We want to add a driverless flat-deck cart with a scissor lift to our range. Press shops and toolrooms would use it to bring five-tonne dies and fixtures to the machine and raise them to table height. It has to carry and lift 5 t, set down roughly in the middle. We'd build about 40 a year. The price should be mid-range. The plants' own fitters will look after it, so give them parts they can buy anywhere, and let them work safely under the raised deck with the load still on it.

Die bases run up to 1.8 by 1.25 m. The deck must go down to 760 mm or lower, and up to at least 1,350 mm in under a minute. The parking bays are 2.4 by 1.7 m, and it has to turn round in a 3 m aisle. Keep it under 2.5 t empty, because that's what the workshop cranes lift. Floors are indoor, dry, flat sealed concrete with slopes up to 2%, at 5 to 40 °C. On its own it should do at least 5 m/min in either direction, and 15 m/min with someone walking beside it. Magnetic tape and station tags are already in the floors. The chargers are 48 V, and the lift drive is limited to 2.2 kW. A charge should last a shift: 30 full lifts and 2 km of driving. Work to ISO 3691-4 and EN 1570-1.

We have a normal fabrication and machine shop: welding, lathes, a small mill, saws, paint, a laser and a press brake. Outside we can get castings, forgings, gear cutting, heat treatment, grinding, moulding, large machining, hydraulics and circuit boards.

## Design

**1. What five tonnes ask of the vehicle**

The payload weighs 5,000 × 9.81 = 49 kN. With an estimated 1,800 kg of vehicle, the floor carries 66.7 kN. Five cases matter: lifting off from closed, standing fully raised, climbing 2%, stopping on contact, and standing propped with the load on. Raised, the rear rollers carry 895/1,449 of the payload, 30 kN. Each roller is sized to take all of that alone, because a die may sit to one side.

**2. One stage of long arms**

The arms measure 1,780 mm between end pivots and open from 6° to 35.5°. The deck's top goes from 684 to 1,532 mm. A second stage closing at the same 6° would add 186 mm and stand at 870 mm, above the 760 limit.

**3. Starting a nearly flat scissor**

Pushing on the rollers along their track would take 49/tan 6° = 467 kN. Instead, two cylinders push from the outer frame's foot beam to tall lugs on the inner frame's centre beam. From closed, the deck rises 4.4 mm per millimetre of rod, which asks 215 kN for the payload.

Two 95 mm bores give 14,180 mm², so the payload needs 15.2 MPa. Deck, arms and worn pins bring that to an estimated 19 MPa, against relief at 22. Screws could do the job, but two would have to be kept in step; one pump feeds both cylinders at the same pressure.

At 5 L/min the rods move 5.9 mm/s, and their 238 mm takes 40 s. Oil power at 20 MPa is 1.67 kW, which the 2.2 kW motor covers only if the pump is at least 76% efficient; the pack's maker must confirm that.

**4. Arms that cross without trapping fingers**

Where the arms pass each other they run 30 mm apart, and only the round centre hubs stand in that gap. The inner arms are S355 tube, 63.5 × 101.6 × 12.7. The outer ones are solid bar of the same width and height, because they also take the cylinders' thrust and are bent sideways. A welded strap bridges each outer arm's pin seat on the stretched side. Beside the centre beam, the inner arms see an estimated 170 MPa each time five tonnes are lifted from closed; the fatigue life of the welds there must be worked out before release.

Each 60 mm centre pin is held still in the outer arm, and the inner arm turns on it in one bronze bush 80 mm long. The estimated 120 kN gives 25 MPa on average. The edge pressure, an estimated 98 MPa against 140 allowed, is the figure to watch: at the proof load, with worn pins, it reaches 120.

**5. Casters carry, separate wheels drive**

Two driven wheels at one end could carry their share, but the vehicle would then swing about that end. With the drives at mid-length it turns about its own centre and sweeps 2.57 m.

Four bolted-on casters rated 24.5 kN carry (66.7 − 11.6)/4 = 13.8 kN on average. The trade-off is floor flatness: rocked fully onto one diagonal, two casters would see 27.5 kN each, above their rating. At the foot of a ramp the springs press less, which makes it (66.7 − 9.7)/2 = 28.5 kN, and a die 100 mm off toward one of them adds 49 × 100/1,908 = 2.6, which makes 31.1. The casters miss that. Ones rated for at least 35 kN each, which swivel in the same room, must replace them, and whether any maker lists such a caster is still to be checked; if they stand taller, their pads must go up by as much, so that edges and tape sensors keep their height.

**6. Grip that doesn't depend on the load**

Each drive wheel hangs on a rocker. A 3.15 kN spring, 520 mm from the pivot, presses the wheel at 320 mm: 5.1 kN, plus about 0.7 of the drive's own weight. At a friction of 0.6 the pair grips with 7 kN. About 6 kN stays on the casters of the empty vehicle.

- Needed on 2%, with 3% for rolling: 66.7 × 0.05 = 3.3 kN, or 208 N m per wheel.
- Motor: 6.4 N m × 60 is 384 N m before losses; the drive is rated 320.
- Reducer: 640 N m, with bearings for 25 kN against 7.8 kN at the rocker's upper stop.
- At the foot of a 2% ramp the wheel drops 8 mm, and grip is still 5.8 kN.

The brake's 8 N m gives 480 N m at the wheel.

**7. Stopping by touch**

A laser scanner would permit higher unattended speeds, but costs more than 5 m/min justifies. Rubber edges on all four sides do the job at low speed. At 7 m/min, braking at full grip takes 7 mm, and an assumed 0.11 s of reaction takes 13. At the foot of a ramp the total is about 23 mm, and the end edges give 24. That margin is thin, so the safety controller's unattended limit is 6 m/min: 11 mm of reaction and 8 of braking then make about 19 at the same spot. The 5 left have to cover the squeeze before an edge switches, which is still to be measured.

At 20 m/min it can't stop within the edges, so an attendant must hold the remote's enabling button. Lowering needs the same button, because the lift has no skirt or trip bar.

**8. Working under a loaded deck**

Two props stand behind the lower tracks. Laid down on the tracks, they stop the rollers from running back and hold the arms at 23°. The thrust is about 55 kN/tan 23°, or 65 kN a side. A 20 mm dowel in double shear has 103 MPa. The thrust returns at the base lugs, whose tails are bolted down. The floor plate there is estimated at just under 220 MPa at one corner. Mild steel yields at 235, which is too close with people under the load, so the front floor is cut from S355: that gives 355/220 = 1.6 against yielding.

**9. A chassis sized by what it houses**

With the deck raised, each lower roller puts 15.15 kN on its side, 251 mm in front of the rear casters. If one long beam, 254 mm deep, took it alone, it would have 15.15 × 1,349 × 251/1,600 = 3,200 kN mm, or about 16 MPa. The beams' depth comes from the room that trays and battery need. The battery slides out at the rear, 3 mm under a cross beam laid flat.

It holds 48 V × 100 Ah = 4.8 kWh. Thirty lifts of 40 s at 2.2 kW take about 0.7 kWh, 2 km at 2 kN about 1.6 with losses, and controls and brakes about 0.7.

The pressure hose is tied along the base's cross tube and loops up to a splitter on the foot beam; each branch makes one U to its cylinder. Motor leads have slack where the rockers move.

**10. Making forty a year**

This volume pays for welding jigs and reamers, not for dies or moulds.

- Plates: laser-cut, some bent; small or precise holes drilled or bored afterwards.
- Beams, arms and ribs: sawn S355 tube and bar.
- Bosses: turned, welded in on a mandrel, reamed in line, because welding pulls bores out of line.
- Pins: 42CrMo4, turned, induction-hardened and ground.
- Bought: cylinders, power pack, gearmotors, wheels, casters, bushes, battery and controls. Relays, fuses, tow diode and brake clamp are standard parts on a rail, because a relay board of our own would be one more part that fitters can't buy.

**11. Assembly and service**

1. Weld chassis, base, frames, rockers and deck; ream the pivots; close the deck's left side; paint.
2. Fit edges, switches and casters, then the drives from below. A draw bolt holds each spring's preload.
3. Screw up the equipped trays and slide in the battery.
4. Bolt down the lift base with ten M16; fit props and limit switches.
5. Join the frames with the centre pins, lower them over the lower rollers, pin them and lay the props down.
6. Pin in the cylinders; fit splitter and power pack.
7. Lower the deck; fit its pins and rollers.
8. Fit panels and lamps; wire, fill, bleed and load-test.

The front panel opens to contactor and branch fuses, the rear one to the battery and its fuses. Every pin of the lift and the rockers has a grease nipple.

**12. Check against the brief**

| Target | Verdict |
|---|---|
| Carry and lift 5 t | Carrying missed: a caster can see 31.1 kN and is rated 24.5. Lifting to be tested: pressure and arm stresses are estimates |
| Base 1.8 × 1.25 m | Met: deck 2.0 × 1.4 m |
| Deck 760 down, 1,350 up | Met: 684 and 1,532 mm |
| Under a minute | 40 s calculated; to be tested |
| Bay 2.4 × 1.7 m | Met: 2.16 × 1.53 m over the edges |
| Turn in 3 m | Met: 2.57 m |
| Under 2.5 t | About 1.8 t estimated; to be weighed. Four M16 eye bolts hold it under a spreader wider than the deck: 450 kg each if evenly shared, against 500 for slings that lean out round the deck. Two alone would see 900, so the spreader must even out the slings, or M24 bolts must go in |
| 5 and 15 m/min, 2% | 6 and 20 m/min by design; stopping distance to be tested |
| Tape both ways, station tags | Fitted: tape sensors at both ends, tag reader at the front, all 35 mm above the floor. Whether they read the tape and tags already laid isn't shown; the buyer must name both types |
| 48 V, 2.2 kW | Lift drive met: its motor is rated 2.2 kW. The battery is 48 V, but do the plants' chargers suit LiFePO4 and our socket? That is still to be asked |
| One shift | About 3 of 4.8 kWh; to be tested |
| Work under the loaded deck | Props provided, at one height; to be proof-loaded |
| 5 to 40 °C | To be tested |
| Parts available anywhere | Partly met: pins, rollers, rod spacers and drive springs are our own, and cylinders and safety edges are ordered to length. Would a stocked set of spares do for them? |
| ISO 3691-4, EN 1570-1 | To be assessed |
| Mid-range price | Not costed |

The model that follows still has the casters rated 24.5 kN. Please don't release it for building until stronger ones are in; people's safety hangs on them.

design.py (build123d, millimetres) builds the pieces and their assembly, and ends with product, the parts list, where each made piece names the folder of its shop programs. Its other words: bodies: what moves as one, the first standing still; joins: how the copies of a body hold; joints: a tree, each at 0 in the pose drawn; stops: copies that meet at the end of a range; loops: pins that close a linkage; couples: gears, screws, belts and cables; rolls: how it runs on the floor; springs: their two ends; cables: drawn only; order: each copy with the way it comes from, and how far; show: about six seconds of the product at work; along: threaded on before the wire is fixed; carries: the load of its use; yearly: how many are made in a year; spec: the ratings, loads, sizes and flows of such a product; drives: what moves each axis; tools: tool points with their payload. Part 1 of 4:

FILE: design.py
"""Five-tonne scissor-lift flatbed AGV. x runs across, y from the touchscreen end to the rear, z up from the floor."""

import math

from build123d import *


SIDES = (-1, 1)  # left, right; odd copies are on the left
CORNERS = [(side, end) for end in (-1, 1) for side in SIDES]

# Stock: plate thicknesses, and sections as (width, height, wall, corner radius)
PANEL_T, BRACKET_T, WALL_T, TOP_T, DECK_T, BASE_T, LUG_T, RAM_LUG_T, PAD_T = 1.9, 3.04, 4.76, 6.35, 7.94, 9.53, 12.7, 15.88, 19.05
LONG_BEAM = (50.8, 254, 6.35, 10)
CROSS_BEAM = (50.8, 101.6, 6.35, 10)
FLAT_BEAM = (203.2, 50.8, 4.8, 8)
ARM = (63.5, 101.6, 12.7, 14)
SOLID_ARM_R = 3  # the outer arms are flat bar of the same size
CENTRE_BEAM = (101.6, 101.6, 12.7, 15)
FOOT_BEAM = (127, 101.6, 12.7, 15)
TIE = (50.8, 50.8, 4.8, 8)
DECK_EDGE = (50.8, 76.2, 4.8, 7)
DECK_TUBE = (76.2, 50.8, 4.8, 7)
RAIL = (101.6, 76.2, 9.525)
CARRIER = (6.35, 38.1)
TRACK = (50.8, 25.4)
PITCH = {3: 0.5, 4: 0.7, 5: 0.8, 6: 1, 8: 1.25, 10: 1.5, 12: 1.75, 16: 2}
WASHERS = {6: (6.4, 12, 1.6), 16: (17, 30, 3)}
CLEAR = {3: 3.4, 4: 4.5, 5: 5.5, 6: 6.6, 8: 9, 10: 11, 12: 13.5, 16: 17.5}

# Chassis
WIDTH, LENGTH, CORNER = 1400, 2000, 30
SKIRT_Z, TOP_Z = 60, 330
UNDER_Z = TOP_Z - TOP_T
WALL_H = UNDER_Z - SKIRT_Z
WALL_R = 5
INSIDE_X, INSIDE_Y = WIDTH / 2 - WALL_T, LENGTH / 2 - WALL_T
SEAM_X, SEAM_GAP = 360, 0.5
BAY_X, BEAM_Y = 292, 915  # inner faces and ends of the long beams
BEAM_X = BAY_X + LONG_BEAM[0] / 2
SPONSON_X = BAY_X + LONG_BEAM[0]
SPONSON_W = INSIDE_X - SPONSON_X
TRAY_Z = UNDER_Z - LONG_BEAM[1]
CROSS_YS, FLAT_BEAM_Y = (-880, -480), 400
REAR_BEAM_Y = 850  # this cross beam lies flat, and the battery slides out under it
DIAPHRAGM_Y = -385
PORT_D, BEAM_PORT_Y, BEAM_PORT_Z = 50, -130, 250  # cable way to the drives
HATCH = (-290, -15, 190, 700)  # floor openings: x0, x1, y0, y1
MOTOR_WINDOW = (-420, -345, -350, -70)
SWITCH_SLOT = (-649, -631, 90, 735)
FLOOR_PORT = (95, -820)  # cable way to the power pack
NUT_PLATE = 44
EYE_BOLT_AT = (663, -865)
CARRIER_Z, EDGE_Z = 30, 47
CARRIER_HALF = {"side": 920, "end": 635}
EDGE_HALF = {"side": 985, "end": 700}
EDGE_TIE_X, SIDE_TIE_Y = 668, -930
EDGE_SCREWS = {"side": (-840, -280, 280, 840), "end": (-600, -200, 200, 600)}
STRIP_X, STRIP_W = 355, 60
STRIP_Z = CARRIER_Z + CARRIER[1]
PANEL_SCREW_X, PANEL_SCREW_ZS = 338, (80, 306)

# Controls
SCREEN_Z, SCREEN_WINDOW, SCREEN_BEZEL, SCREEN_CUT = 210, (282, 196), (262, 182), (238, 158)
METER_WINDOW_AT, METER_WINDOW = (245, 215), (129, 98)
METER_AT, METER_CUT = (262, 208), (58, 28)
BREAKER_AT, BREAKER_CUT = (201, 215), (20, 36)
SCREEN_HOLES = [(x, y) for x in (-125, 125) for y in (-70, 70)]
METER_HOLES, BREAKER_HOLES = [(-34, 0), (34, 0)], [(0, -25), (0, 25)]
RECESS, RECESS_X, RECESS_H, RECESS_R = 25, (-160, 318), 204, 2
STOP_AT, STOP_HOLE = (530, 222), 22.3
ISOLATOR_AT, KEY_AT, ANTENNA_AT, ANTENNA_HOLE = (430, 222), (-530, 222), (-430, 260), 12.5  # seen from behind
TOW_AT, TOW_HOLE = (-430, 195), 12.5  # seen from behind
GUN_HOLE = 25  # in the side walls, for greasing the rockers' pins
SOCKET_AT, SOCKET_HOLE, SOCKET_PITCH = (-448, 233), 30, 48
SHELF_Z, LAMP_OUT, LAMP_D, LAMP_PITCH, LAMP_LEAD_Z, LAMP_LEAD_HOLE = 205, 43, 76, 50, 215, 10

# Lift base
BASE_X, BASE_Y = 595, 995
BASE_Z = TOP_Z + BASE_T
RAIL_HALF = BASE_Y - RAIL[2]
WELL_X = BASE_X - RAIL[0]
FRONT_FLOOR, REAR_FLOOR = 320, 100
BASE_TUBE_Y, BASE_TUBE_HALF = 60, 535
HOSE_D, BRANCH_D, DRAIN_D, HOSE_TIE_XS, CABLE_TIE = 17, 13.5, 9, (5, 80, 213, 318, 340), (4.8, 1.2)
HOSE_BANDS, VALVE_LEAD_D = [((100, -622, 497), (7, 4, 0)), ((128, -606, 497), (7, 4, 0))], 4  # ties that hold the valve's lead on the hose: place, and the hose's direction there
CONNECTOR_AT, SPLICE_AT, BUNDLE_AT, BUNDLE_D = (-33, -955, 521), (108, -955, 527), (-BASE_X - 8, -213, 396), 12  # on the limit switches' leads
CORNER_TIE_AT = (-520, -968, 432)
EAR, EAR_BOLT_AT, RAIL_BOLT_AT = (80, 90), (642, 945), (545, 430)
RAIL_HOLE_D, RAIL_HOLE_X, RAIL_HOLE_YS = 9, 568, (587, 717)  # spare fixing holes toward each end
RAIL_NOTCH = 50  # lets mandrel and reamer through the left rail to the base pivots
TRACK_Y = (505, 935)  # a closed roller stops 15 short of the prop's lugs and 24 short of the deck's end
HOLD_Y, HOLD_LENGTH, HOLD_FLANGE, SWITCH_HOLD_LENGTH = 712, 396, 28, 470

# Scissors
HALF, ARM_NOSE, ARM_TAIL = 890, 42, 815
ANGLE, LOWEST, HIGHEST = 29, 6, 35.5
ARM_GAP = 30  # finger room between the crossing arms, EN 1570-1; only the round hubs of the centre pivot stand in it
OUTER_X = 555 - ARM[0] / 2
INNER_X = OUTER_X - ARM[0] - ARM_GAP
ROLLER_D, ROLLER_W = 100, 58
PIVOT_H = ROLLER_D / 2 + TRACK[1]
PIVOT_Y, PIVOT_Z = -900, BASE_Z + PIVOT_H
END_PIN, RAM_PIN, CENTRE_PIN = 40, 50, 60
PIN_PLAY, BOSS_PLAY, HOOK_PLAY, LEAD_IN = 0.05, 0.2, 0.8, 1
BUSH_PRESS, BUSH_PLAY = 0.05, 0.05  # a bush comes oversize outside and in; pressed home, it leaves its pin 0.06 of play
PIN_STUB, SLOT_DEPTH, SLOT_W = 16, 6, 6.5
NIPPLE, CENTRE_NIPPLE, NIPPLE_PITCH, NIPPLE_DEPTH, OUTLET_D = 12, 16, 1.5, 12, 4
END_BOSS = (60, 44, 70)  # hole in the arm, bore, length
CENTRE_BOSS, HUB_D, HUB_OUT = (76, 65, ARM[0]), 85, 20  # its hub stands out into the gap
COLLAR, COLLAR_OUT, COLLAR_SEAT, WELD_GROOVE = (76, CENTRE_PIN, 22), 6.5, 15, 8  # the centre pin's seat in an outer arm's inboard face
DOUBLER_R, DOUBLER_TAIL = 44, 66  # and the one on its outboard face
STRAP, STRAP_BEVEL = (41.275, 25.4, 500), 60  # flat bar on an outer arm's top face, over the centre pin
END_BUSH, CENTRE_BUSH = (53, 2, 24), (79, 2.5, 77.5)  # flange diameter, flange thickness, seat length
GROOVE_AT, GROOVE_W = 40, 8  # a centre bush's grease groove, from its flange
LUG_GAP, LUG_R, DECK_LUG_R = 75.5, 36, 30
LUG_FACE, FORK_FACE = LUG_GAP / 2 + LUG_T, ARM[0] / 2 + LUG_T
LUG_TOE, LUG_KNEE, LUG_TAIL = 58, (65, 45), (190, 15)  # a base lug's height at the base end; two points of its tail, behind the pin and over the floor
KEEPER, CENTRE_KEEPER = (25, 70, 14, 44, 8), (34, 80, 24, 54, 10)  # width, length, edge to holes, hole pitch, thread
CHEEK_BACK, CHEEK_H, CHEEK_R = 190, 114, 46
FOOT_CHEEK_H, FOOT_CHEEK_FLAT, FOOT_CHEEK_BACK, FOOT_CHEEK_TIP = 130, (35, 195), 400, 56
FOOT_BEAM_AT, OUTER_TIE_AT, INNER_TIE_AT = 775, -525, (775, -20)
STIFFENER_AT, STIFFENER_HALF = 755, 365
REST_BAR = 50.8
HOLD_X = BASE_X - OUTER_X  # from an arm's middle to its hold-down
GUIDE_BAR, GUIDE_PLAY = (14.287, 23.812), 2  # a roller's pin has 2 above and below, where the weldment strays by 1; a fork has 3.5 to each side
HOLD_H = PIVOT_H + END_PIN / 2 + GUIDE_PLAY + WALL_T

# Limit switches: they look up at a flag on the left roller fork, so that side play doesn't change their gap
FLAG_AT, FLAG_D, FLAG_END = (HALF - 110, 30), 15.875, 655
SWITCH_ANGLES, SWITCH_GAP, SWITCH_LENGTH, SWITCH_OUT = (HIGHEST - 0.5, LOWEST), 2.5, 60, 26
BRACKET_Z, BRACKET_W, BRACKET_LEG, BRACKET_DROP, BRACKET_PITCH, BRACKET_SLOT = 421, 76, 42, 23, 40, 22

# Cylinders; the pins are given along and above their arms, from the centre pivot
RAM_X, RAM_GAP, RAM_LUG_R = 275, 122, 40
RAM_FOOT, RAM_HEAD = (655, -55), (225, 90)
RAM_BORE, RAM_OUTSIDE, ROD_D, BARREL_LENGTH, ROD_EYE_W = 95, 108, 56, 412, 64
WIDE_FACE = RAM_GAP / 2 + RAM_LUG_T
RAM_FACE = RAM_X - WIDE_FACE
FOOT_KEEPER_TURN, HEAD_KEEPER_TURN = 50, 200
GUSSET = (INNER_X - ARM[0] / 2 - RAM_X - RAM_GAP / 2 - RAM_LUG_T, 210)
GUSSET_UP = 19
GUSSET_TAIL, GUSSET_ROOT, GUSSET_TIP, GUSSET_R = 125, 14, 10, 30  # its run-out along the arm: length, two widths, radius
SPLITTER_SIZE, SPLITTER_PITCH, BRANCH_X, UNION = (100, 32, 60), 44, 34, 24
PRESSURE_Z, DRAIN_Z, SPLITTER_UP = -15, 17, 5
WORKING_MPA, RELIEF_MPA = 20, 22  # from closed, with worn pins, five tonnes ask 19 and the proof load of 5.5 asks 21
PINS = {  # diameter, length under the keeper, places of the grease outlets, the nipple's thread
    "end": (END_PIN, 102, (46,), NIPPLE), "rocker": (END_PIN, 155, (77,), NIPPLE), "ram": (RAM_PIN, 155, (77,), NIPPLE), "centre": (CENTRE_PIN, 170, (125,), CENTRE_NIPPLE)}

# Deck
DECK_Y, DECK_INSET = -5, 4
DECK_IN_X, DECK_IN_Y = WIDTH / 2 - DECK_EDGE[0], LENGTH / 2 - DECK_EDGE[0]
SPINE_X, SHORT_RIB_END = 128, 350
FULL_RIB_YS, SHORT_RIB_YS = (-330, -30), (-640, 560, 830)
LUG_FOOT = DECK_IN_Y - DECK_Y + PIVOT_Y

# Power pack and its controller
PACK_AT, PACK_BLOCK = (33, -805, BASE_Z + 120), (50, 124, 124)
TANK_D, TANK_X, FILLER_NECK, MOTOR_W = 235, (-376, -83), 4, 130
BUFFER_AT, BUFFER = (PACK_AT[0] + 235, PACK_AT[1]), (40, 55, 10)  # under the motor: diameter, height, stud
FOOT_PITCH, FOOT_TOP, FOOT_SPAN, FOOT_BOLTS = 82, 124, 240, 210
FOOT_H = PACK_AT[2] - PACK_BLOCK[2] / 2 - BASE_Z
CONTROLLER_AT, CONTROLLER, CONTROLLER_PITCH = (222, -922), (204, 80, 118), 222
STUD_XS, STUD_Y, STUD_H = {"U": -4, "V": 18, "W": 40, "minus": 66, "plus": 89}, 27, 12  # M8 power terminals

# Maintenance props. Each stands behind a lower track; laid down, it is a strut in line with the roller's thrust.
PROP_AT, PROP_HOLDS_AT, PROP_SWING = (957, 384), 23, 83  # y and z of its pin; the arms' angle on it; from upright to laid down
PROP_HUB, PROP_HALF, PROP_FOOT, PROP_DOWEL, PROP_GAP = 20, 18, 30, (20, 50), 20
PROP_BACK, PROP_HEEL = RAIL_HALF - PROP_AT[0], 12  # 28.5 to the base end leave room for the reamer's holder
LOCK_UP, LOCK_PIN, LOCK_THREAD, LOCK_PITCH, LOCK_STROKE = 50, 6, 12, 1.5, 7

# Casters
CASTER_AT, CASTER_H, CASTER_D, CASTER_TRAIL, CASTER_PLATE, CASTER_BOLTS = (520, 800), 205, 150, 70, (200, 160, 12), (160, 120)
CASTER_W, CASTER_CROWN, CASTER_AXLE, CASTER_BLADE = 55, 2, 35, 20
CASTER_PAD_W, WEB_Y = 210, 95

# Drives. The chassis stands on its four casters. Each drive wheel hangs on a rocker, which a spring presses down with 5.8 kN at the wheel:
WHEEL_X, WHEEL_D, WHEEL_W, RATIO = 550, 250, 100, 60
SWING_Y, SWING, ROCKER_W, ROCKER_H = 320, 3, 100, 120
SWING_X = CASTER_AT[0] - ROCKER_W / 2
ROCKER_BOSS = (*END_BOSS[:2], END_BOSS[2] + RAM_GAP - LUG_GAP)
ROCKER_PAD_W, ROCKER_LAND, ROCKER_WEB_H, ROCKER_WEBS_AT = 360, (150, 180), 100, (-160, 90)
ROCKER_TAIL, ROCKER_NOSE_UP = 120, 10
SPRING_Y, SPRING_D, SPRING_WIRE, SPRING_COILS, SPRING_FITTED, SPRING_FREE = -200, 81, 11.112, 10, 210, 280  # 45 N/mm; 3.2 kN as fitted, 2 and 4.4 at the stops
SEAT, SEAT_HOLE, CUP = (2 * (WHEEL_X - SWING_X - PAD_T), 110), 26, (95.25, WALL_T, 19)  # cup: diameter, wall, height
SPRING_TOP = UNDER_Z - PAD_T
SPRING_Z = SPRING_TOP - SPRING_FITTED
REDUCER_HALF, REDUCER_H = 85, 144
PILOT_D, PILOT_HOLE, REDUCER_BOLTS, MOTOR_BOLTS, SHAFT_D, SHAFT_END, HUB_X = 90, 90.5, 52, 46, 50, 109, 35
MOUNT, MOUNT_BOLTS = (280, 170), (230, 120)
MOUNT_Z = CASTER_H - LUG_T
WEB_YS = (-CASTER_AT[1] - WEB_Y, -CASTER_AT[1] + WEB_Y, SWING_Y - ROCKER_PAD_W / 2 + 10, SWING_Y + ROCKER_PAD_W / 2 - 10, CASTER_AT[1] - WEB_Y, CASTER_AT[1] + WEB_Y)
HANGER_H = MOUNT_Z - WHEEL_D / 2

# Electrics under the floor
TRAY_YS = {"front": (-945, -440), "middle": (-435, 300), "battery": (305, 980)}
TRAY_SCREW_YS = {"front": (-880, -480), "middle": (-400, 265), "battery": (345, 610, 880)}
BATTERY_AT, BATTERY, BATTERY_FOOT_T = (50, 600), (440, 520, 200), 6
BATTERY_FEET = [(side * 195, BATTERY[1] / 2 + 20) for side in SIDES]
BATTERY_SOCKETS = {"minus": (-150, 60, 26), "plus": (-150, 152, 26), "CAN": (-45, 180, 14)}  # x, z, diameter
BATTERY_GUIDE, BATTERY_PLAY = (12.7, 19.05, 400), 1
DIN_AT, DIN_LENGTH, DIN_PITCH = (-60, -600), 340, 320
PLC_X, SAFETY_X, RADIO_X, RAIL_STOP_XS = -120, -11, 53, (-199, 87)
CONVERTER_AT, CONVERTER_FEET = (190, -640), [(0, -90), (0, 90)]
RELAY_AT, RELAY_D, RELAY_LEAD_Z = (-140, -765), 92, 17  # relays, fuses, tow diode and brake clamp stand side by side on a second rail
RELAY_W, SLIM_W, RELAY_STOP_X = 28, 10, 76
RELAY_XS, RAIL_FUSE_XS = (-38, 0, 38), (-67, 19, 57, 67)  # relays for brakes, valve and lamps; fuses for towing, valve, lamps and brakes
TOW_DIODE_X, BRAKE_CLAMP_X = -57, -19
RELAY_INPUTS = {"towing": -68, "brake feed": -40, "valve feed": -2, "PLC": 36, "24 V": 57}  # terminals along the rear
RELAY_OUTPUTS = {"left brake": -48, "right brake": -28, "valve": 0, "left lamp": 28, "right lamp": 48}  # and along the front
FUSE_AT, FUSE_FEET = (-262, 900), [(0, -65), (0, 65)]  # the fuses stand beside the battery, just inside the rear panel
CHARGE_FUSE_AT, CONTROL_FUSE_AT, SMALL_FUSE_FEET = (-212, 920), (-212, 805), [(0, -45), (0, 45)]
POWER_Y = -900  # contactor, precharge module and the branch fuses stand in a row just inside the front panel
CONTACTOR_AT, CONTACTOR_FEET = (15, POWER_Y), [(-45, 0), (45, 0)]
PRECHARGE_AT = (-105, POWER_Y)
BUS_AT, BUS_FEET = (180, POWER_Y), [(-90, 0), (90, 0)]
DRIVER_AT, DRIVER_FEET = (125, 170), [(x, y) for x in (-110, 110) for y in (-20, 20)]
SENSOR_Y, SENSOR_PORTS, SENSOR_PORT_D, SENSOR_FEET = 880, [(0, -845), (-262, 790)], 16, [(-80, 0), (80, 0)]
READER_AT, READER_FEET = (0, -770), [(-48, 0), (48, 0)]
FOOT_T = 3


def turned(point, degrees):
    a = math.radians(degrees)
    return point[0] * math.cos(a) - point[1] * math.sin(a), point[0] * math.sin(a) + point[1] * math.cos(a)


def shifted(at, points):
    return [(at[0] + x, at[1] + y) for x, y in points]


def roller_y(angle):
    return PIVOT_Y + 2 * HALF * math.cos(math.radians(angle))


def flag_at(angle):
    (y0, z0), (y, z) = turned((HALF, 0), angle), turned(FLAG_AT, -angle)
    return PIVOT_Y + y0 + y, PIVOT_Z + z0 + z


def ram_length(angle):
    return math.dist(turned(RAM_FOOT, -angle), turned(RAM_HEAD, angle))


def ram_slope(angle):
    """The direction from the cylinder's foot to its head, about x from +y."""
    (y0, z0), (y1, z1) = turned(RAM_FOOT, -angle), turned(RAM_HEAD, angle)
    return math.degrees(math.atan2(z1 - z0, y1 - y0))


RUN, RISE = turned((HALF, 0), ANGLE)
CENTRE_Y, CENTRE_Z = PIVOT_Y + RUN, PIVOT_Z + RISE
DECK_PIVOT_Z = CENTRE_Z + RISE
DECK_Z = DECK_PIVOT_Z + PIVOT_H  # underside of the deck plate
CLOSED = math.radians(2 * LOWEST)  # between the two frames
REST_H = FOOT_BEAM_AT * math.tan(CLOSED) - ARM[1] / 2 / math.cos(CLOSED) - FOOT_BEAM[1] / 2
LUG_BOLTS = [(side * INNER_X, WEB_YS[1] - (BASE_T + NUT_PLATE) / 2) for side in SIDES]  # between the base lugs' tails; their nut plates are welded to a caster web
BASE_BOLTS = [(side * x, end * y) for x, y in (EAR_BOLT_AT, RAIL_BOLT_AT) for side, end in CORNERS] + LUG_BOLTS
EYE_BOLTS = [(side * EYE_BOLT_AT[0], -end * EYE_BOLT_AT[1]) for side, end in CORNERS]
UNIT_SCREWS = {
    "front": [(DIN_AT[0] + side * DIN_PITCH / 2, y) for y in (DIN_AT[1], RELAY_AT[1]) for side in SIDES] + shifted(CONVERTER_AT, CONVERTER_FEET)
    + shifted(CONTACTOR_AT, CONTACTOR_FEET) + shifted(PRECHARGE_AT, CONTACTOR_FEET) + shifted(BUS_AT, BUS_FEET),
    "middle": [foot for side in SIDES for foot in shifted((side * DRIVER_AT[0], DRIVER_AT[1]), DRIVER_FEET)],
    "battery": shifted(FUSE_AT, FUSE_FEET) + shifted(CHARGE_FUSE_AT, SMALL_FUSE_FEET) + shifted(CONTROL_FUSE_AT, SMALL_FUSE_FEET)}
PACK_BOLTS = shifted(PACK_AT, [(0, side * FOOT_BOLTS / 2) for side in SIDES])
BATTERY_BOLTS = shifted(BATTERY_AT, BATTERY_FEET)
SWITCH_FACES = [(y, z - FLAG_D / 2 - SWITCH_GAP) for y, z in map(flag_at, SWITCH_ANGLES)]
ON_FLOOR = (Align.CENTER, Align.CENTER, Align.MIN)
CUT = Mode.SUBTRACT


# ---------------------------------------------------------------- Features that many pieces share

def block(xs, ys, zs, mode=Mode.ADD):
    with Locations((sum(xs) / 2, sum(ys) / 2, sum(zs) / 2)):
        Box(xs[1] - xs[0], ys[1] - ys[0], zs[1] - zs[0], mode=mode)


def peg(at, way, d, length, mode=Mode.ADD):
    with Locations(Plane(at, z_dir=way)):
        Cylinder(d / 2, length, align=ON_FLOOR, mode=mode)


def hexagon(at, way, flats, length, mode=Mode.ADD):
    with BuildSketch(Plane(at, z_dir=way)) as outline:
        RegularPolygon(flats / 2, 6, major_radius=False)
    extrude(outline.sketch, length, mode=mode)


def blind_hole(at, way, d, depth):
    """A drilled hole with its 118 degree point."""
    peg(at, way, d, depth, CUT)
    with Locations(Plane(at, z_dir=way).offset(depth)):
        Cone(d / 2, 0, 0.3 * d, align=ON_FLOOR, mode=CUT)


def holes(points, d):
    with Locations(*points):
        Circle(d / 2, mode=CUT)


def rims(builder, d):
    return builder.edges().filter_by(GeomType.CIRCLE).filter_by(lambda edge: abs(2 * edge.radius - d) < 0.01)


def opening(x0, x1, y0, y1, r):
    with Locations(((x0 + x1) / 2, (y0 + y1) / 2)):
        RectangleRounded(x1 - x0, y1 - y0, r, mode=CUT)


def box_tube(section, start, end):
    w, h, wall, r = section
    with BuildSketch(Plane.YZ.offset(start)) as ring:
        RectangleRounded(w, h, r)
        RectangleRounded(w - 2 * wall, h - 2 * wall, r - wall, mode=CUT)
    extrude(ring.sketch, end - start)


def cut_tube(section, length):
    with BuildPart() as tube:
        box_tube(section, -length / 2, length / 2)
    return tube.part


def spun(outline):
    """Revolves a half section, given as (radius, z), about Z."""
    with BuildSketch(Plane.XZ) as half:
        with BuildLine():
            Polyline(*outline, close=True)
        make_face()
    revolve(half.sketch, Axis.Z)


def ring_outline(outside, bore, length, edge):
    r, b = outside / 2, bore / 2
    return [(b + edge, 0), (r - edge, 0), (r, edge), (r, length - edge), (r - edge, length), (b + edge, length), (b, length - edge), (b, edge)]


def keeper_holes(pin, turn, keeper=KEEPER):
    return [turned((pin / 2 - SLOT_DEPTH + keeper[2], side * keeper[3] / 2), turn) for side in SIDES]


def eye_outline(corners, r):
    """Corners, anticlockwise, closed by two tangents to a round end about the origin."""
    touch = lambda p, way: math.degrees(math.atan2(p[1], p[0]) + way * math.acos(r / math.hypot(*p)))
    start, end = touch(corners[-1], 1), touch(corners[0], -1)
    with BuildSketch() as outline:
        with BuildLine():
            Polyline(turned((r, 0), end), *corners, turned((r, 0), start))
            CenterArc((0, 0), r, start, (end - start) % 360)
        make_face()
    return outline.sketch


def eye_plate(corners, r, pin, keeper_turn, thickness):
    """The pin's hole is reamed in line with its fellows once the lug is welded on."""
    with BuildPart() as lug:
        with BuildSketch():
            add(eye_outline(corners, r))
            Circle(pin / 2, mode=CUT)
            holes(keeper_holes(pin, keeper_turn), KEEPER[4])
        extrude(amount=thickness)
        chamfer(rims(lug, pin), LEAD_IN)
    return lug.part


def bent_strip(path, thickness, radius):
    """The section of bent sheet: path is one face, and the metal lies to the left of it."""
    ways = [(Vector(b) - Vector(a)).normalized() for a, b in zip(path, path[1:])]
    lefts = [Vector(-way.Y, way.X) for way in ways]
    back = [Vector(p) + (a + b) * (thickness / (1 + a.dot(b))) for p, a, b in zip(path, lefts[:1] + lefts, lefts + lefts[-1:])]
    with BuildSketch() as section:
        with BuildLine():
            Polyline(*map(Vector, path), *back[::-1], close=True)
        make_face()
        for k, (a, b) in enumerate(zip(ways, ways[1:]), 1):
            inner, outer = (back[k], path[k]) if a.cross(b).Z > 0 else (path[k], back[k])
            fillet(section.vertices().sort_by_distance(outer)[0], radius + thickness)
            fillet(section.vertices().sort_by_distance(inner)[0], radius)
    return section.sketch


def hat_path(half_top, height, half_span):
    return [(-half_span, 0), (-half_top, 0), (-half_top, height), (half_top, height), (half_top, 0), (half_span, 0)]


# ---------------------------------------------------------------- Chassis

def make_top_plate():
    with BuildPart() as plate:
        with BuildSketch() as outline:
            Rectangle(WIDTH, LENGTH)
            chamfer(outline.vertices(), CORNER)
            for window in (HATCH, MOTOR_WINDOW, SWITCH_SLOT):
                opening(*window, 5)
            holes(BASE_BOLTS + EYE_BOLTS, CLEAR[16])
            holes([FLOOR_PORT], PORT_D)
            holes([*PACK_BOLTS, BUFFER_AT], 14)  # room for the screws' tips
        extrude(amount=TOP_T)
    return plate.part


def wall_path(side):
    x, y, seam = WIDTH / 2, LENGTH / 2, SEAM_X + SEAM_GAP
    return [(side * a, side * b) for a, b in [(seam, -y), (x - CORNER, -y), (x, CORNER - y), (x, y - CORNER), (x - CORNER, y), (seam, y)]]


def wall_holes(side):
    """Place, inward direction and diameter of each hole in a side wall."""
    on_front = lambda x, z, d: ((x, -LENGTH / 2, z - SKIRT_Z), (0, 1, 0), d)
    on_rear = lambda x, z, d: ((-x, LENGTH / 2, z - SKIRT_Z), (0, -1, 0), d)
    lamp = ((side * (WIDTH - CORNER) / 2, (CORNER - LENGTH) / 2, LAMP_LEAD_Z - SKIRT_Z), (-side, 1, 0), LAMP_LEAD_HOLE)
    gun = ((side * WIDTH / 2, SWING_Y, WHEEL_D / 2 - SKIRT_Z), (-side, 0, 0), GUN_HOLE)
    if side > 0:
        return [lamp, gun, on_front(*STOP_AT, STOP_HOLE), on_rear(*KEY_AT, STOP_HOLE), on_rear(*ANTENNA_AT, ANTENNA_HOLE), on_rear(*TOW_AT, TOW_HOLE)]
    return [lamp, gun, on_rear(*STOP_AT, STOP_HOLE), on_rear(*ISOLATOR_AT, STOP_HOLE), on_front(*SOCKET_AT, SOCKET_HOLE),
            *[on_front(SOCKET_AT[0] + k * SOCKET_PITCH / 2, SOCKET_AT[1], 4) for k in SIDES]]


def side_wall(side):
    with BuildPart() as wall:
        extrude(bent_strip(wall_path(side), WALL_T, WALL_R), WALL_H, dir=(0, 0, 1))
        for at, way, d in wall_holes(side):
            peg(at, way, d, 2 * WALL_T, CUT)
    return wall.part


def make_left_wall():
    return side_wall(-1)


def make_right_wall():
    return side_wall(1)


def make_long_beam():
    with BuildPart() as beam:
        box_tube(LONG_BEAM, -BEAM_Y, BEAM_Y)
        peg((BEAM_PORT_Y, -LONG_BEAM[0], BEAM_PORT_Z - (UNDER_Z + TRAY_Z) / 2), (0, 1, 0), PORT_D, 2 * LONG_BEAM[0], CUT)
        for y in sum(TRAY_SCREW_YS.values(), ()):
            peg((y, 0, -LONG_BEAM[1] / 2), (0, 0, 1), 6, 20, CUT)
    return beam.part


def make_beam_cap():  # keeps the cables off the long beam's cut end
    w, h, wall, r = LONG_BEAM
    with BuildPart() as cap:
        with BuildSketch():
            RectangleRounded(w - wall, h - wall, r - wall / 2)
        extrude(amount=WALL_T)
    return cap.part


def vented_tube(section, length):
    """A tube that is welded shut at both ends has a vent underneath."""
    with BuildPart() as tube:
        box_tube(section, -length / 2, length / 2)
        peg((0, 0, -section[1] / 2), (0, 0, 1), 6, section[2] + 2, CUT)
    return tube.part


def make_cross_beam():
    return vented_tube(CROSS_BEAM, 2 * BAY_X)


def make_flat_beam():
    return vented_tube(FLAT_BEAM, 2 * BAY_X)


def make_diaphragm():
    with BuildPart() as plate:
        with BuildSketch() as outline:
            Rectangle(SPONSON_W, LONG_BEAM[1])
            chamfer(outline.vertices(), 10)
            SlotOverall(180, 90, mode=CUT)
        extrude(amount=TOP_T)
    return plate.part


def make_caster_web():
    with BuildPart() as web:
        with BuildSketch() as outline:
            Rectangle(SPONSON_W, UNDER_Z - CASTER_H - PAD_T)
            chamfer(outline.vertices(), 10)
        extrude(amount=BASE_T)
    return web.part


def sponson_pad(width, bolts):
    with BuildPart() as pad:
        with BuildSketch():
            with Locations((SPONSON_X + SPONSON_W / 2 - CASTER_AT[0], 0)):
                Rectangle(SPONSON_W, width)
            with GridLocations(*bolts, 2, 2):
                Circle(16 / 2, mode=CUT)
        extrude(amount=PAD_T)
    return pad.part


def make_caster_pad():
    return sponson_pad(CASTER_PAD_W, CASTER_BOLTS)


def make_rocker_pad():  # its two ends are the rocker's stops
    return sponson_pad(ROCKER_PAD_W, MOUNT_BOLTS)


def make_nut_plate():
    with BuildPart() as plate:
        with BuildSketch():
            RectangleRounded(NUT_PLATE, NUT_PLATE, 4)
            Circle(16 / 2, mode=CUT)
        extrude(amount=PAD_T)
    return plate.part


def edge_carrier(where):
    with BuildPart() as bar:
        block((-CARRIER_HALF[where], CARRIER_HALF[where]), (0, CARRIER[0]), (CARRIER_Z - EDGE_Z, STRIP_Z - EDGE_Z))
        for x in EDGE_SCREWS[where]:
            peg((x, 0, 0), (0, 1, 0), CLEAR[6], CARRIER[0], CUT)
    return bar.part


def make_side_carrier():
    return edge_carrier("side")


def make_end_carrier():
    return edge_carrier("end")


def make_seam_strip():
    with BuildPart() as strip:
        with BuildSketch():
            with Locations((0, (STRIP_Z + UNDER_Z) / 2)):
                Rectangle(STRIP_W, UNDER_Z - STRIP_Z)
            holes([(PANEL_SCREW_X - STRIP_X, z) for z in PANEL_SCREW_ZS], 6)
        extrude(amount=TOP_T)
    return strip.part


def make_lamp_shelf():
    with BuildPart() as shelf:
        with BuildSketch():
            add(eye_outline([(-LAMP_OUT, 17), (-LAMP_OUT, -17)], LAMP_D / 2 + 1))
            holes([(0, side * LAMP_PITCH / 2) for side in SIDES], CLEAR[4])
        extrude(amount=TOP_T)
    return shelf.part


def panel_blank():
    with Locations((0, SKIRT_Z + (WALL_H - SEAM_GAP) / 2)):
        Rectangle(2 * (SEAM_X - SEAM_GAP), WALL_H - SEAM_GAP)
    holes([(side * PANEL_SCREW_X, z) for side in SIDES for z in PANEL_SCREW_ZS], CLEAR[6])


def make_front_panel():
    with BuildPart() as panel:
        with BuildSketch():
            panel_blank()
            for at, size in (((0, SCREEN_Z), SCREEN_WINDOW), (METER_WINDOW_AT, METER_WINDOW)):
                with Locations(at):
                    RectangleRounded(*size, 2.5, mode=CUT)
        extrude(amount=WALL_T)
    return panel.part


def make_rear_panel():  # vents the bay, and opens it for battery and fuses
    with BuildPart() as panel:
        with BuildSketch():
            panel_blank()
            with Locations((0, 170)), GridLocations(260, 28, 2, 5):
                SlotOverall(200, 8, mode=CUT)
        extrude(amount=WALL_T)
    return panel.part


def instrument_cutouts():
    for at, size, screws in (((0, SCREEN_Z), SCREEN_CUT, SCREEN_HOLES), (METER_AT, METER_CUT, METER_HOLES), (BREAKER_AT, BREAKER_CUT, BREAKER_HOLES)):
        with Locations((at[0], at[1] - SCREEN_Z)):
            RectangleRounded(*size, 1)
            with Locations(*screws):
                Circle(CLEAR[3] / 2)


RECESS_LIP = RECESS - WALL_T + PANEL_T
RECESS_PATH = [(-RECESS_H / 2, RECESS_LIP), (-RECESS_H / 2, 0), (RECESS_H / 2, 0), (RECESS_H / 2, RECESS_LIP)]


def make_instrument_plate():
    with BuildPart() as plate:
        section = bent_strip(RECESS_PATH, PANEL_T, RECESS_R)
        extrude(Plane.YZ.offset(RECESS_X[0]) * section, RECESS_X[1] - RECESS_X[0], dir=(1, 0, 0))
        with BuildSketch():
            instrument_cutouts()
        extrude(amount=PANEL_T, mode=CUT)
    return plate.part


def tray(name, tapped):
    y0, y1 = TRAY_YS[name]
    with BuildPart() as plate:
        with BuildSketch():
            with Locations((0, (y0 + y1) / 2)):
                RectangleRounded(2 * SPONSON_X - 10, y1 - y0, 8)
            holes([(side * BEAM_X, y) for side in SIDES for y in TRAY_SCREW_YS[name]], CLEAR[6])
            for points, d in tapped:
                holes(points, d)
        extrude(amount=TOP_T)
    return plate.part


def make_front_tray():
    sensors = shifted((0, -SENSOR_Y), SENSOR_FEET) + shifted(READER_AT, READER_FEET)
    return tray("front", [(UNIT_SCREWS["front"] + sensors, 5), (SENSOR_PORTS[:1], SENSOR_PORT_D)])


def make_middle_tray():
    return tray("middle", [(UNIT_SCREWS["middle"], 5)])


def make_battery_tray():
    return tray("battery", [(UNIT_SCREWS["battery"] + shifted((0, SENSOR_Y), SENSOR_FEET), 5), (BATTERY_BOLTS, 6), (SENSOR_PORTS[1:], SENSOR_PORT_D)])


def make_battery_guide():  # its mitred ends lead the battery in
    w, h, length = BATTERY_GUIDE
    with BuildPart() as bar:
        with BuildSketch():
            Trapezoid(length + w, w, 45)
        extrude(amount=h / 2, both=True)
    return bar.part


# ---------------------------------------------------------------- Lift base

def base_rail(notched):
    w, h, wall = RAIL
    with BuildPart() as rail:
        block((-RAIL_HALF, RAIL_HALF), (0, w), (0, h))
        block((-RAIL_HALF, RAIL_HALF), (wall, w), (wall, h), CUT)
        for end in SIDES:
            peg((end * RAIL_BOLT_AT[1], BASE_X - RAIL_BOLT_AT[0], 0), (0, 0, 1), CLEAR[16], wall, CUT)
            for y in RAIL_HOLE_YS:
                peg((end * y, BASE_X - RAIL_HOLE_X, 0), (0, 0, 1), RAIL_HOLE_D, wall, CUT)
        if notched:
            peg((-PIVOT_Y, 0, PIVOT_Z - TOP_Z), (0, 1, 0), RAIL_NOTCH, wall, CUT)
    return rail.part


def make_base_rail():
    return base_rail(False)


def make_notched_rail():
    return base_rail(True)


def make_base_end():
    with BuildPart() as bar:
        Box(2 * BASE_X, RAIL[2], RAIL[1])
    return bar.part


FRONT_FLOOR_TAPS = [([*PACK_BOLTS, BUFFER_AT], 8), (shifted(CONTROLLER_AT, [(side * CONTROLLER_PITCH / 2, 0) for side in SIDES]), 5)]


def make_front_floor():
    with BuildPart() as floor:
        with BuildSketch():
            with Locations((0, FRONT_FLOOR / 2 - RAIL_HALF)):
                Rectangle(2 * WELL_X, FRONT_FLOOR)
            holes([FLOOR_PORT], PORT_D)
            holes(LUG_BOLTS, CLEAR[16])
            for points, d in FRONT_FLOOR_TAPS:
                holes(points, d)
        extrude(amount=BASE_T)
    return floor.part


def make_rear_floor():
    with BuildPart() as floor:
        with BuildSketch():
            Rectangle(2 * WELL_X, REAR_FLOOR)
        extrude(amount=BASE_T)
    return floor.part


def make_base_tube():
    return cut_tube(TIE, 2 * BASE_TUBE_HALF)


def make_base_ear():
    with BuildPart() as ear:
        with BuildSketch() as outline:
            with Locations((BASE_X + EAR[0] / 2 - EAR_BOLT_AT[0], 0)):
                Rectangle(*EAR)
            fillet(outline.vertices().group_by(Axis.X)[-1], 5)
            Circle(CLEAR[16] / 2, mode=CUT)
        extrude(amount=BASE_T)
    return ear.part


def make_track():
    with BuildPart() as track:
        Box(TRACK_Y[1] - TRACK_Y[0], *TRACK)
    return track.part


HOLD_PATH = [(HOLD_FLANGE - WALL_T, HOLD_H), (-WALL_T, HOLD_H), (-WALL_T, 0)]
SWITCH_HOLD_Y = HOLD_Y + (HOLD_LENGTH - SWITCH_HOLD_LENGTH) / 2
BRACKET_SCREW_YS = [y + side * BRACKET_PITCH / 2 for y, _ in SWITCH_FACES for side in SIDES]


def hold_down(length, screw_ys):
    """The end of a roller pin runs between its flange and the pin guide, so that the lift can't tip out of its tracks."""
    with BuildPart() as angle:
        extrude(Plane.YZ * bent_strip(HOLD_PATH, WALL_T, WALL_R), length / 2, both=True)
        for y in screw_ys:
            peg((SWITCH_HOLD_Y - y, 0, BRACKET_Z - BASE_Z), (0, -1, 0), 6, WALL_T, CUT)
    return angle.part


def make_hold_down():
    return hold_down(HOLD_LENGTH, ())


def make_switch_hold_down():
    return hold_down(SWITCH_HOLD_LENGTH, BRACKET_SCREW_YS)


BRACKET_PATH = [(0, -12), (0, BRACKET_DROP), (-BRACKET_LEG, BRACKET_DROP)]
BRACKET_R, SWITCH_HOLE = 3, 12.5


def bracket_slots():
    with GridLocations(BRACKET_PITCH, 0, 2, 1):
        SlotOverall(BRACKET_SLOT, CLEAR[6])


def make_switch_bracket():
    """Its slots set a switch by 7.5 either way along the track. The lower switch's bracket hangs upside down"""
    with BuildPart() as bracket:
        extrude(Plane.YZ * bent_strip(BRACKET_PATH, BRACKET_T, BRACKET_R), BRACKET_W / 2, both=True)
        with BuildSketch(Plane.XZ):
            bracket_slots()
        extrude(amount=BRACKET_T, mode=CUT)
        peg((0, -SWITCH_OUT, BRACKET_DROP), (0, 0, -1), SWITCH_HOLE, BRACKET_T, CUT)
    return bracket.part


def make_pin_guide():  # on the rail's upright, above its root fillet
    with BuildPart() as guide:
        Box(HOLD_LENGTH, *GUIDE_BAR)
    return guide.part


def pivot_lug(height, r, thickness):
    return eye_plate([(height - 20, -LUG_FOOT), (height, -LUG_FOOT), (height, LUG_FOOT), (height - 20, LUG_FOOT)], r, END_PIN, 0, thickness)


def make_pivot_lug():  # under the deck
    return pivot_lug(PIVOT_H, DECK_LUG_R, LUG_T)


def make_base_lug():
    """Welded to the base end and the front floor, and bolted down at its tail against the props' thrust."""
    front, relief = -RAIL_HALF - PIVOT_Y, 10
    outline = [(front, LUG_TOE), (front, relief), (front + relief, 0), (LUG_TAIL[0], 0), LUG_TAIL, LUG_KNEE]
    return eye_plate([(PIVOT_H - up, back) for back, up in outline], LUG_R, END_PIN, 0, LUG_T)


FOOT_PATH = hat_path(FOOT_TOP / 2 - WALL_T, FOOT_H - WALL_T, FOOT_SPAN / 2)


def make_pack_foot():  # the pack's standard foot holes: 2 x M10 at 82
    with BuildPart() as foot:
        extrude(Plane.YZ * bent_strip(FOOT_PATH, WALL_T, WALL_R), PACK_BLOCK[0] / 2, both=True)
        for side in SIDES:
            peg((0, side * FOOT_PITCH / 2, FOOT_H), (0, 0, -1), CLEAR[10], WALL_T, CUT)
            peg((0, side * FOOT_BOLTS / 2, 0), (0, 0, 1), CLEAR[8], WALL_T, CUT)
    return foot.part


PROP_HOLE, PROP_SEAT, LOCK_HOLE = PROP_DOWEL[0] + 0.5, PROP_DOWEL[0] - 0.03, LOCK_PIN + 1
PROP_LUG_TOP = LOCK_UP + 14
PROP_FACE, PROP_GUSSET_Z = PROP_GAP / 2 + RAM_LUG_T, TOP_Z + RAIL[1] - BASE_T


def make_prop_lug():  # welded to rail, track and base end
    front, foot = TRACK_Y[1] - PROP_AT[0], BASE_Z - PROP_AT[1]
    with BuildPart() as lug:
        with BuildSketch() as outline:
            Polygon((front, foot), (PROP_BACK, foot), (PROP_BACK, PROP_LUG_TOP), (front, PROP_LUG_TOP), align=None)
            fillet(outline.vertices().group_by(Axis.Y)[-1], 12)
            Circle(PROP_SEAT / 2, mode=CUT)
            holes([(0, LOCK_UP)], LOCK_THREAD)
        extrude(amount=RAM_LUG_T)
    return lug.part


def make_prop_gusset():  # takes the prop's thrust across to the rail's upright
    with BuildPart() as gusset:
        with BuildSketch():
            Rectangle(BASE_X - RAIL[2] - OUTER_X - PROP_FACE, RAIL_HALF - TRACK_Y[1], align=(Align.MIN, Align.MIN))
        extrude(amount=BASE_T)
    return gusset.part


def make_prop():
    """Drawn upright, x to the rear. Unlocked, it is laid on the track, where its weight keeps it and the roller runs into its cradle.
    It holds the lift with five tonnes on the deck; upright, it leaves finger room under the closed deck's edge"""
    laid_down = lambda y, z: turned((y - PROP_AT[0], z - PROP_AT[1]), -PROP_SWING)
    cradle, track_z = roller_y(PROP_HOLDS_AT), BASE_Z + TRACK[1]
    toe = cradle + ROLLER_D / 2 + 4
    tip = laid_down(cradle + ROLLER_D / 2 - 10, PIVOT_Z)[1]
    corners = [(PROP_BACK, PROP_HEEL), (PROP_BACK, tip), (-PROP_HALF - 6, tip), laid_down(toe, track_z), laid_down(toe + PROP_FOOT, track_z), (-PROP_HALF, tip - 3 * PROP_FOOT)]
    with BuildPart() as prop:
        with BuildSketch():
            add(eye_outline(corners, PROP_HUB))
            holes([laid_down(cradle, PIVOT_Z)], ROLLER_D + 2)
            Circle(PROP_HOLE / 2, mode=CUT)
            holes([(0, LOCK_UP)], LOCK_HOLE)
        extrude(amount=PAD_T)
    return prop.part


# ---------------------------------------------------------------- Scissors

def make_inner_arm():
    """170 MPa beside the centre beam as five tonnes leave the rest pads."""
    with BuildPart() as tube:
        box_tube(ARM, -HALF - ARM_NOSE, ARM_TAIL)
        for x, d in ((-HALF, END_BOSS[0]), (0, CENTRE_BOSS[0])):
            peg((x, -ARM[0], 0), (0, 1, 0), d, 2 * ARM[0], CUT)
    return tube.part


def make_outer_arm():
    """Solid, because it also takes the cylinder's thrust and is bent sideways.
    The pin is kept still between collar and keeper doubler, and needs no bush here."""
    w, h = ARM[:2]
    with BuildPart() as bar:
        with BuildSketch(Plane.YZ.offset(-HALF - ARM_NOSE)):
            RectangleRounded(w, h, SOLID_ARM_R)
        extrude(amount=HALF + ARM_NOSE + ARM_TAIL)
        for x, d in ((-HALF, END_BOSS[0]), (0, CENTRE_PIN + 1)):
            peg((x, -w, 0), (0, 1, 0), d, 2 * w, CUT)
        blind_hole((0, w / 2, 0), (0, -1, 0), COLLAR[0], COLLAR_SEAT)
        chamfer(rims(bar, COLLAR[0]).sort_by(Axis.Y)[-1], WELD_GROOVE)
    return bar.part


def make_arm_strap():
    """It bridges the collar's seat on the arm's stretched side, and its bevelled ends ease the load in"""
    w, h, length = STRAP
    top = length / 2 - h * math.tan(math.radians(STRAP_BEVEL))
    with BuildPart() as strap:
        with BuildSketch(Plane.XZ):
            Polygon((-length / 2, 0), (length / 2, 0), (top, h), (-top, h), align=None)
        extrude(amount=w / 2, both=True)
    return strap.part


def make_keeper_doubler():  # it also keeps the keeper's screws out of the arm
    with BuildPart() as plate:
        with BuildSketch():
            add(eye_outline([(DOUBLER_TAIL, -CENTRE_KEEPER[1] / 2), (DOUBLER_TAIL, CENTRE_KEEPER[1] / 2)], DOUBLER_R))
            Circle(CENTRE_PIN / 2, mode=CUT)
            holes(keeper_holes(CENTRE_PIN, 0, CENTRE_KEEPER), CENTRE_KEEPER[4])
        extrude(amount=LUG_T)
        chamfer(rims(plate, CENTRE_PIN), LEAD_IN)
    return plate.part


def boss_outline(hole, bore, length):
    return ring_outline(hole - BOSS_PLAY, bore, length, LEAD_IN)


ROLLER_OUTLINE = ring_outline(ROLLER_D, END_BOSS[1], ROLLER_W, 1)
SPACER_W = (RAM_GAP - ROD_EYE_W) / 2 - 0.5
SPACER_OUTLINE = ring_outline(62, RAM_PIN + 0.3, SPACER_W, 0.5)


def welded_boss(sizes):
    """Reamed H7, in line with its fellow, after welding."""
    with BuildPart() as boss:
        spun(boss_outline(*sizes))
    return boss.part


def make_end_boss():
    return welded_boss(END_BOSS)


def make_arm_collar():  # welded into the outer arm's groove; it faces the centre bush's flange
    return welded_boss(COLLAR)


def make_centre_boss():
    """Its hub carries the bush up to the outer arm and gives a little with the pin. Lifting five tonnes from closed, the bush
    has 25 MPa on average and 98 at its edge; 120 at the proof load with worn pins."""
    hole, bore, length = CENTRE_BOSS
    r, hub, b, end = (hole - BOSS_PLAY) / 2, HUB_D / 2, bore / 2, length + HUB_OUT
    with BuildPart() as boss:
        spun([(b + LEAD_IN, 0), (r - LEAD_IN, 0), (r, LEAD_IN), (r, length), (hub, length), (hub, end - LEAD_IN), (hub - LEAD_IN, end), (b + LEAD_IN, end), (b, end - LEAD_IN), (b, LEAD_IN)])
    return boss.part


def make_roller():
    with BuildPart() as roller:
        spun(ROLLER_OUTLINE)
    return roller.part


def make_rod_spacer():
    with BuildPart() as spacer:
        spun(SPACER_OUTLINE)
    return spacer.part

def make_fork_cheek():
    top = CHEEK_H / 2
    return eye_plate([(-45, top), (-CHEEK_BACK, top), (-CHEEK_BACK, -top), (-45, -top)], CHEEK_R, END_PIN, 0, LUG_T)


def make_foot_cheek():
    """It leaves room for a 12 fillet all round the foot beam, and runs out along the arm"""
    (near, far), top = FOOT_CHEEK_FLAT, FOOT_CHEEK_H / 2
    upper = [(-near, top), (-far, top), (-FOOT_CHEEK_BACK, FOOT_CHEEK_TIP / 2)]
    return eye_plate(upper + [(x, -y) for x, y in upper[::-1]], CHEEK_R, END_PIN, 0, LUG_T)


FLAG_LENGTH = FLAG_END - OUTER_X - FORK_FACE


def make_switch_flag():
    with BuildPart() as flag:
        Cylinder(FLAG_D / 2, FLAG_LENGTH, align=ON_FLOOR)
    return flag.part


def make_centre_beam():
    return vented_tube(CENTRE_BEAM, 2 * INNER_X - ARM[0])


def make_foot_beam():
    w, h, wall, _ = FOOT_BEAM
    with BuildPart() as beam:
        box_tube(FOOT_BEAM, FORK_FACE - OUTER_X, OUTER_X - FORK_FACE)
        peg((0, 0, -h / 2), (0, 0, 1), 6, wall + 2, CUT)
        for side in SIDES:
            peg((side * SPLITTER_PITCH / 2, -w / 2, SPLITTER_UP), (0, 1, 0), 6, wall + 2, CUT)
    return beam.part


def make_foot_stiffener():
    return cut_tube(TIE, 2 * STIFFENER_HALF)


def make_rest_pad():
    """It stands on the foot beam. The closed inner arm lies on it, so that the load goes from roller to roller"""
    with BuildPart() as pad:
        Box(REST_BAR, REST_BAR, 2 * REST_H, align=ON_FLOOR)
        split(bisect_by=Plane((0, 0, REST_H), z_dir=(0, *turned((0, 1), 2 * LOWEST))), keep=Keep.BOTTOM)
    return pad.part


def make_outer_tie():
    return vented_tube(TIE, 2 * OUTER_X - ARM[0])


def make_inner_tie():
    return vented_tube(TIE, 2 * (INNER_X - FORK_FACE))


def make_head_lug():
    w, h = CENTRE_BEAM[0] / 2, CENTRE_BEAM[1] / 2
    tip, under = -30, -h - HOOK_PLAY  # it hooks over the centre beam, and is welded on three sides
    corners = [(tip, h + 14), (tip, h), (w, h), (w, under), (tip, under), (tip, -h - 14), (w, -h - 30), (RAM_HEAD[0] + RAM_LUG_R, -h)]
    return eye_plate(shifted((-RAM_HEAD[0], -RAM_HEAD[1]), corners), RAM_LUG_R, RAM_PIN, HEAD_KEEPER_TURN, RAM_LUG_T)


def make_foot_lug():
    face, h = FOOT_BEAM_AT - FOOT_BEAM[0] / 2, FOOT_BEAM[1] / 2
    corners = [(FOOT_BEAM_AT, -h - 14), (FOOT_BEAM_AT, -h), (face, -h), (face, h - 8), (face - 16, h - 8)]
    return eye_plate(shifted((-RAM_FOOT[0], -RAM_FOOT[1]), corners), RAM_LUG_R, RAM_PIN, FOOT_KEEPER_TURN, RAM_LUG_T)


def make_gusset():
    """It ties a head lug to the inner arm. Drawn from the corner of arm and centre beam; its tail runs out along the tube's wall."""
    w, length = GUSSET
    root, end = (-GUSSET_ROOT, length), length + GUSSET_TAIL
    with BuildPart() as gusset:
        with BuildSketch() as outline:
            Polygon((0, 0), (0, end), (-GUSSET_TIP, end), root, (-w, length), (-w, 0), align=None)
            fillet(outline.vertices().sort_by_distance(root)[0], GUSSET_R)
        extrude(amount=PAD_T)
    return gusset.part


def pin_outline(kind):
    r, length = (PINS[kind][0] - PIN_PLAY) / 2, PINS[kind][1]
    return [(0, -length), (r - 1, -length), (r, 3 - length), (r, PIN_STUB - 1), (r - 1, PIN_STUB), (0, PIN_STUB)]


def pin(kind):
    """f7 in its bushes; a DIN 15058 keeper lies in the slot. The nipple feeds the room between a pair of end bushes, or a centre bush's groove."""
    d, _, outlets, nipple = PINS[kind]
    with BuildPart() as shaft:
        spun(pin_outline(kind))
        block((d / 2 - SLOT_DEPTH - 0.2, d), (-d, d), (0, SLOT_W), CUT)
        blind_hole((0, 0, PIN_STUB), (0, 0, -1), nipple - NIPPLE_PITCH, PIN_STUB + max(outlets) + OUTLET_D - 1)
        peg((0, 0, PIN_STUB), (0, 0, -1), nipple, NIPPLE_DEPTH, CUT)
        for outlet in outlets:
            peg((0, 0, -outlet), (1, 0, 0), OUTLET_D, d, CUT)
    return shaft.part


def make_end_pin():
    return pin("end")


def make_rocker_pin():
    return pin("rocker")


def make_cylinder_pin():
    return pin("ram")


def make_centre_pin():
    return pin("centre")


def keeper_plate(width, length, to_holes, pitch, thread):
    with BuildPart() as plate:
        with BuildSketch():
            RectangleRounded(width, length, 4, align=(Align.MIN, Align.CENTER))
            holes([(to_holes, side * pitch / 2) for side in SIDES], CLEAR[thread])
        extrude(amount=TOP_T)
    return plate.part


def make_keeper():
    return keeper_plate(*KEEPER)


def make_centre_keeper():
    return keeper_plate(*CENTRE_KEEPER)


# ---------------------------------------------------------------- Deck

def make_deck_plate():
    with BuildPart() as plate:
        with BuildSketch():
            RectangleRounded(WIDTH - 2 * DECK_INSET, LENGTH - 2 * DECK_INSET, 4)
        extrude(amount=DECK_T)
    return plate.part


def mitred_tube(length):
    w, h, wall, _ = DECK_EDGE
    with BuildPart() as tube:
        box_tube(DECK_EDGE, -length / 2 - 1, length / 2 + 1)
        for end in SIDES:
            split(bisect_by=Plane((end * (length - w) / 2, 0, 0), z_dir=(end, 1, 0)), keep=Keep.BOTTOM)
        peg((0, 0, -h / 2), (0, 0, 1), 6, wall + 2, CUT)
    return tube.part


def make_deck_end():
    return mitred_tube(WIDTH)


def make_deck_side():
    return mitred_tube(LENGTH)


SPINE_FACE = SPINE_X + DECK_TUBE[0] / 2
TRACK_RIB_Y = (FULL_RIB_YS[1] + DECK_TUBE[0] / 2, DECK_Y + DECK_IN_Y)


def make_deck_spine():
    return vented_tube(DECK_TUBE, 2 * DECK_IN_Y)


def make_middle_rib():
    return vented_tube(DECK_TUBE, 2 * SPINE_X - DECK_TUBE[0])


def make_outer_rib():
    return vented_tube(DECK_TUBE, DECK_IN_X - SPINE_FACE)


def make_short_rib():  # ends clear of the closed arms
    return cut_tube(DECK_TUBE, SHORT_RIB_END - SPINE_FACE)


def make_track_rib():
    return vented_tube(DECK_TUBE, TRACK_RIB_Y[1] - TRACK_RIB_Y[0])


# ---------------------------------------------------------------- Drive rockers. Their plates are drawn about the pivot, x to the rear.

def make_drive_mount():
    with BuildPart() as plate:
        with BuildSketch():
            RectangleRounded(*MOUNT, 10)
            with GridLocations(*MOUNT_BOLTS, 2, 2):
                Circle(CLEAR[16] / 2, mode=CUT)
        extrude(amount=LUG_T)
    return plate.part


def make_drive_hanger():
    return pivot_lug(HANGER_H, LUG_R, RAM_LUG_T)


def rocker_land(end):
    """The face that meets the rocker pad at the end of the swing, from the outside in."""
    return [turned((end * x, CASTER_H - WHEEL_D / 2), -end * SWING) for x in ROCKER_LAND[::-1]]


def rocker_outline(nose):
    """A stop behind the pivot and one before it, then the nose."""
    h = ROCKER_H / 2
    with BuildSketch() as outline:
        Polygon((ROCKER_TAIL, -h), (rocker_land(1)[0][0], 0), *rocker_land(1), (110, h), (-110, h), *rocker_land(-1)[::-1], *nose, align=None)
        Circle(ROCKER_BOSS[0] / 2, mode=CUT)
    return outline.sketch


def make_swing_arm():  # the rocker's inner plate, which carries the gearmotor and the spring's seat
    front, back, half = -SWING_Y - REDUCER_HALF, -SWING_Y + REDUCER_HALF, REDUCER_H / 2
    tip = SPRING_Y - SWING_Y - SEAT[1] / 2 - 10
    with BuildPart() as plate:
        with BuildSketch():
            add(rocker_outline([(front, half), (tip, ROCKER_NOSE_UP), (tip, -ROCKER_H / 2), (front, -half), (back, -half), (-ROCKER_LAND[1], -ROCKER_H / 2)]))
            with Locations((-SWING_Y, 0)):
                Circle(PILOT_HOLE / 2, mode=CUT)
                with GridLocations(2 * REDUCER_BOLTS, 2 * REDUCER_BOLTS, 2, 2):
                    Circle(CLEAR[12] / 2, mode=CUT)
        extrude(amount=PAD_T)
    return plate.part


def make_rocker_plate():  # the outer one, which ends behind the wheel
    with BuildPart() as plate:
        extrude(rocker_outline([(rocker_land(-1)[0][0], -ROCKER_H / 2)]), PAD_T)
    return plate.part


def make_rocker_web():
    with BuildPart() as web:
        with BuildSketch():
            Rectangle(ROCKER_W - 2 * PAD_T, ROCKER_WEB_H)
        extrude(amount=PAD_T)
    return web.part


def make_rocker_boss():
    return welded_boss(ROCKER_BOSS)


def spring_plate(hole):
    with BuildPart() as plate:
        with BuildSketch():
            Rectangle(*SEAT)
            Circle(hole / 2, mode=CUT)
        extrude(amount=PAD_T)
    return plate.part


def make_spring_seat():  # on the swing arm
    return spring_plate(SEAT_HOLE)


def make_spring_pad():  # under the top plate. An M16 draw bolt through seat and spring holds the preload while the drive is bolted up or taken off
    return spring_plate(16)


def make_spring_cup():
    d, wall, height = CUP
    with BuildPart() as cup:
        Cylinder(d / 2, height, align=ON_FLOOR)
        Hole(d / 2 - wall)
    return cup.part


def make_drive_spring():
    with BuildPart() as spring:
        Cylinder(SPRING_D / 2, SPRING_FITTED, align=ON_FLOOR)
        Hole(SPRING_D / 2 - SPRING_WIRE)
    return spring.part


def make_wheel_washer():
    with BuildPart() as washer:
        with BuildSketch():
            Circle(32)
            Circle(CLEAR[12] / 2, mode=CUT)
        extrude(amount=TOP_T)
    return washer.part
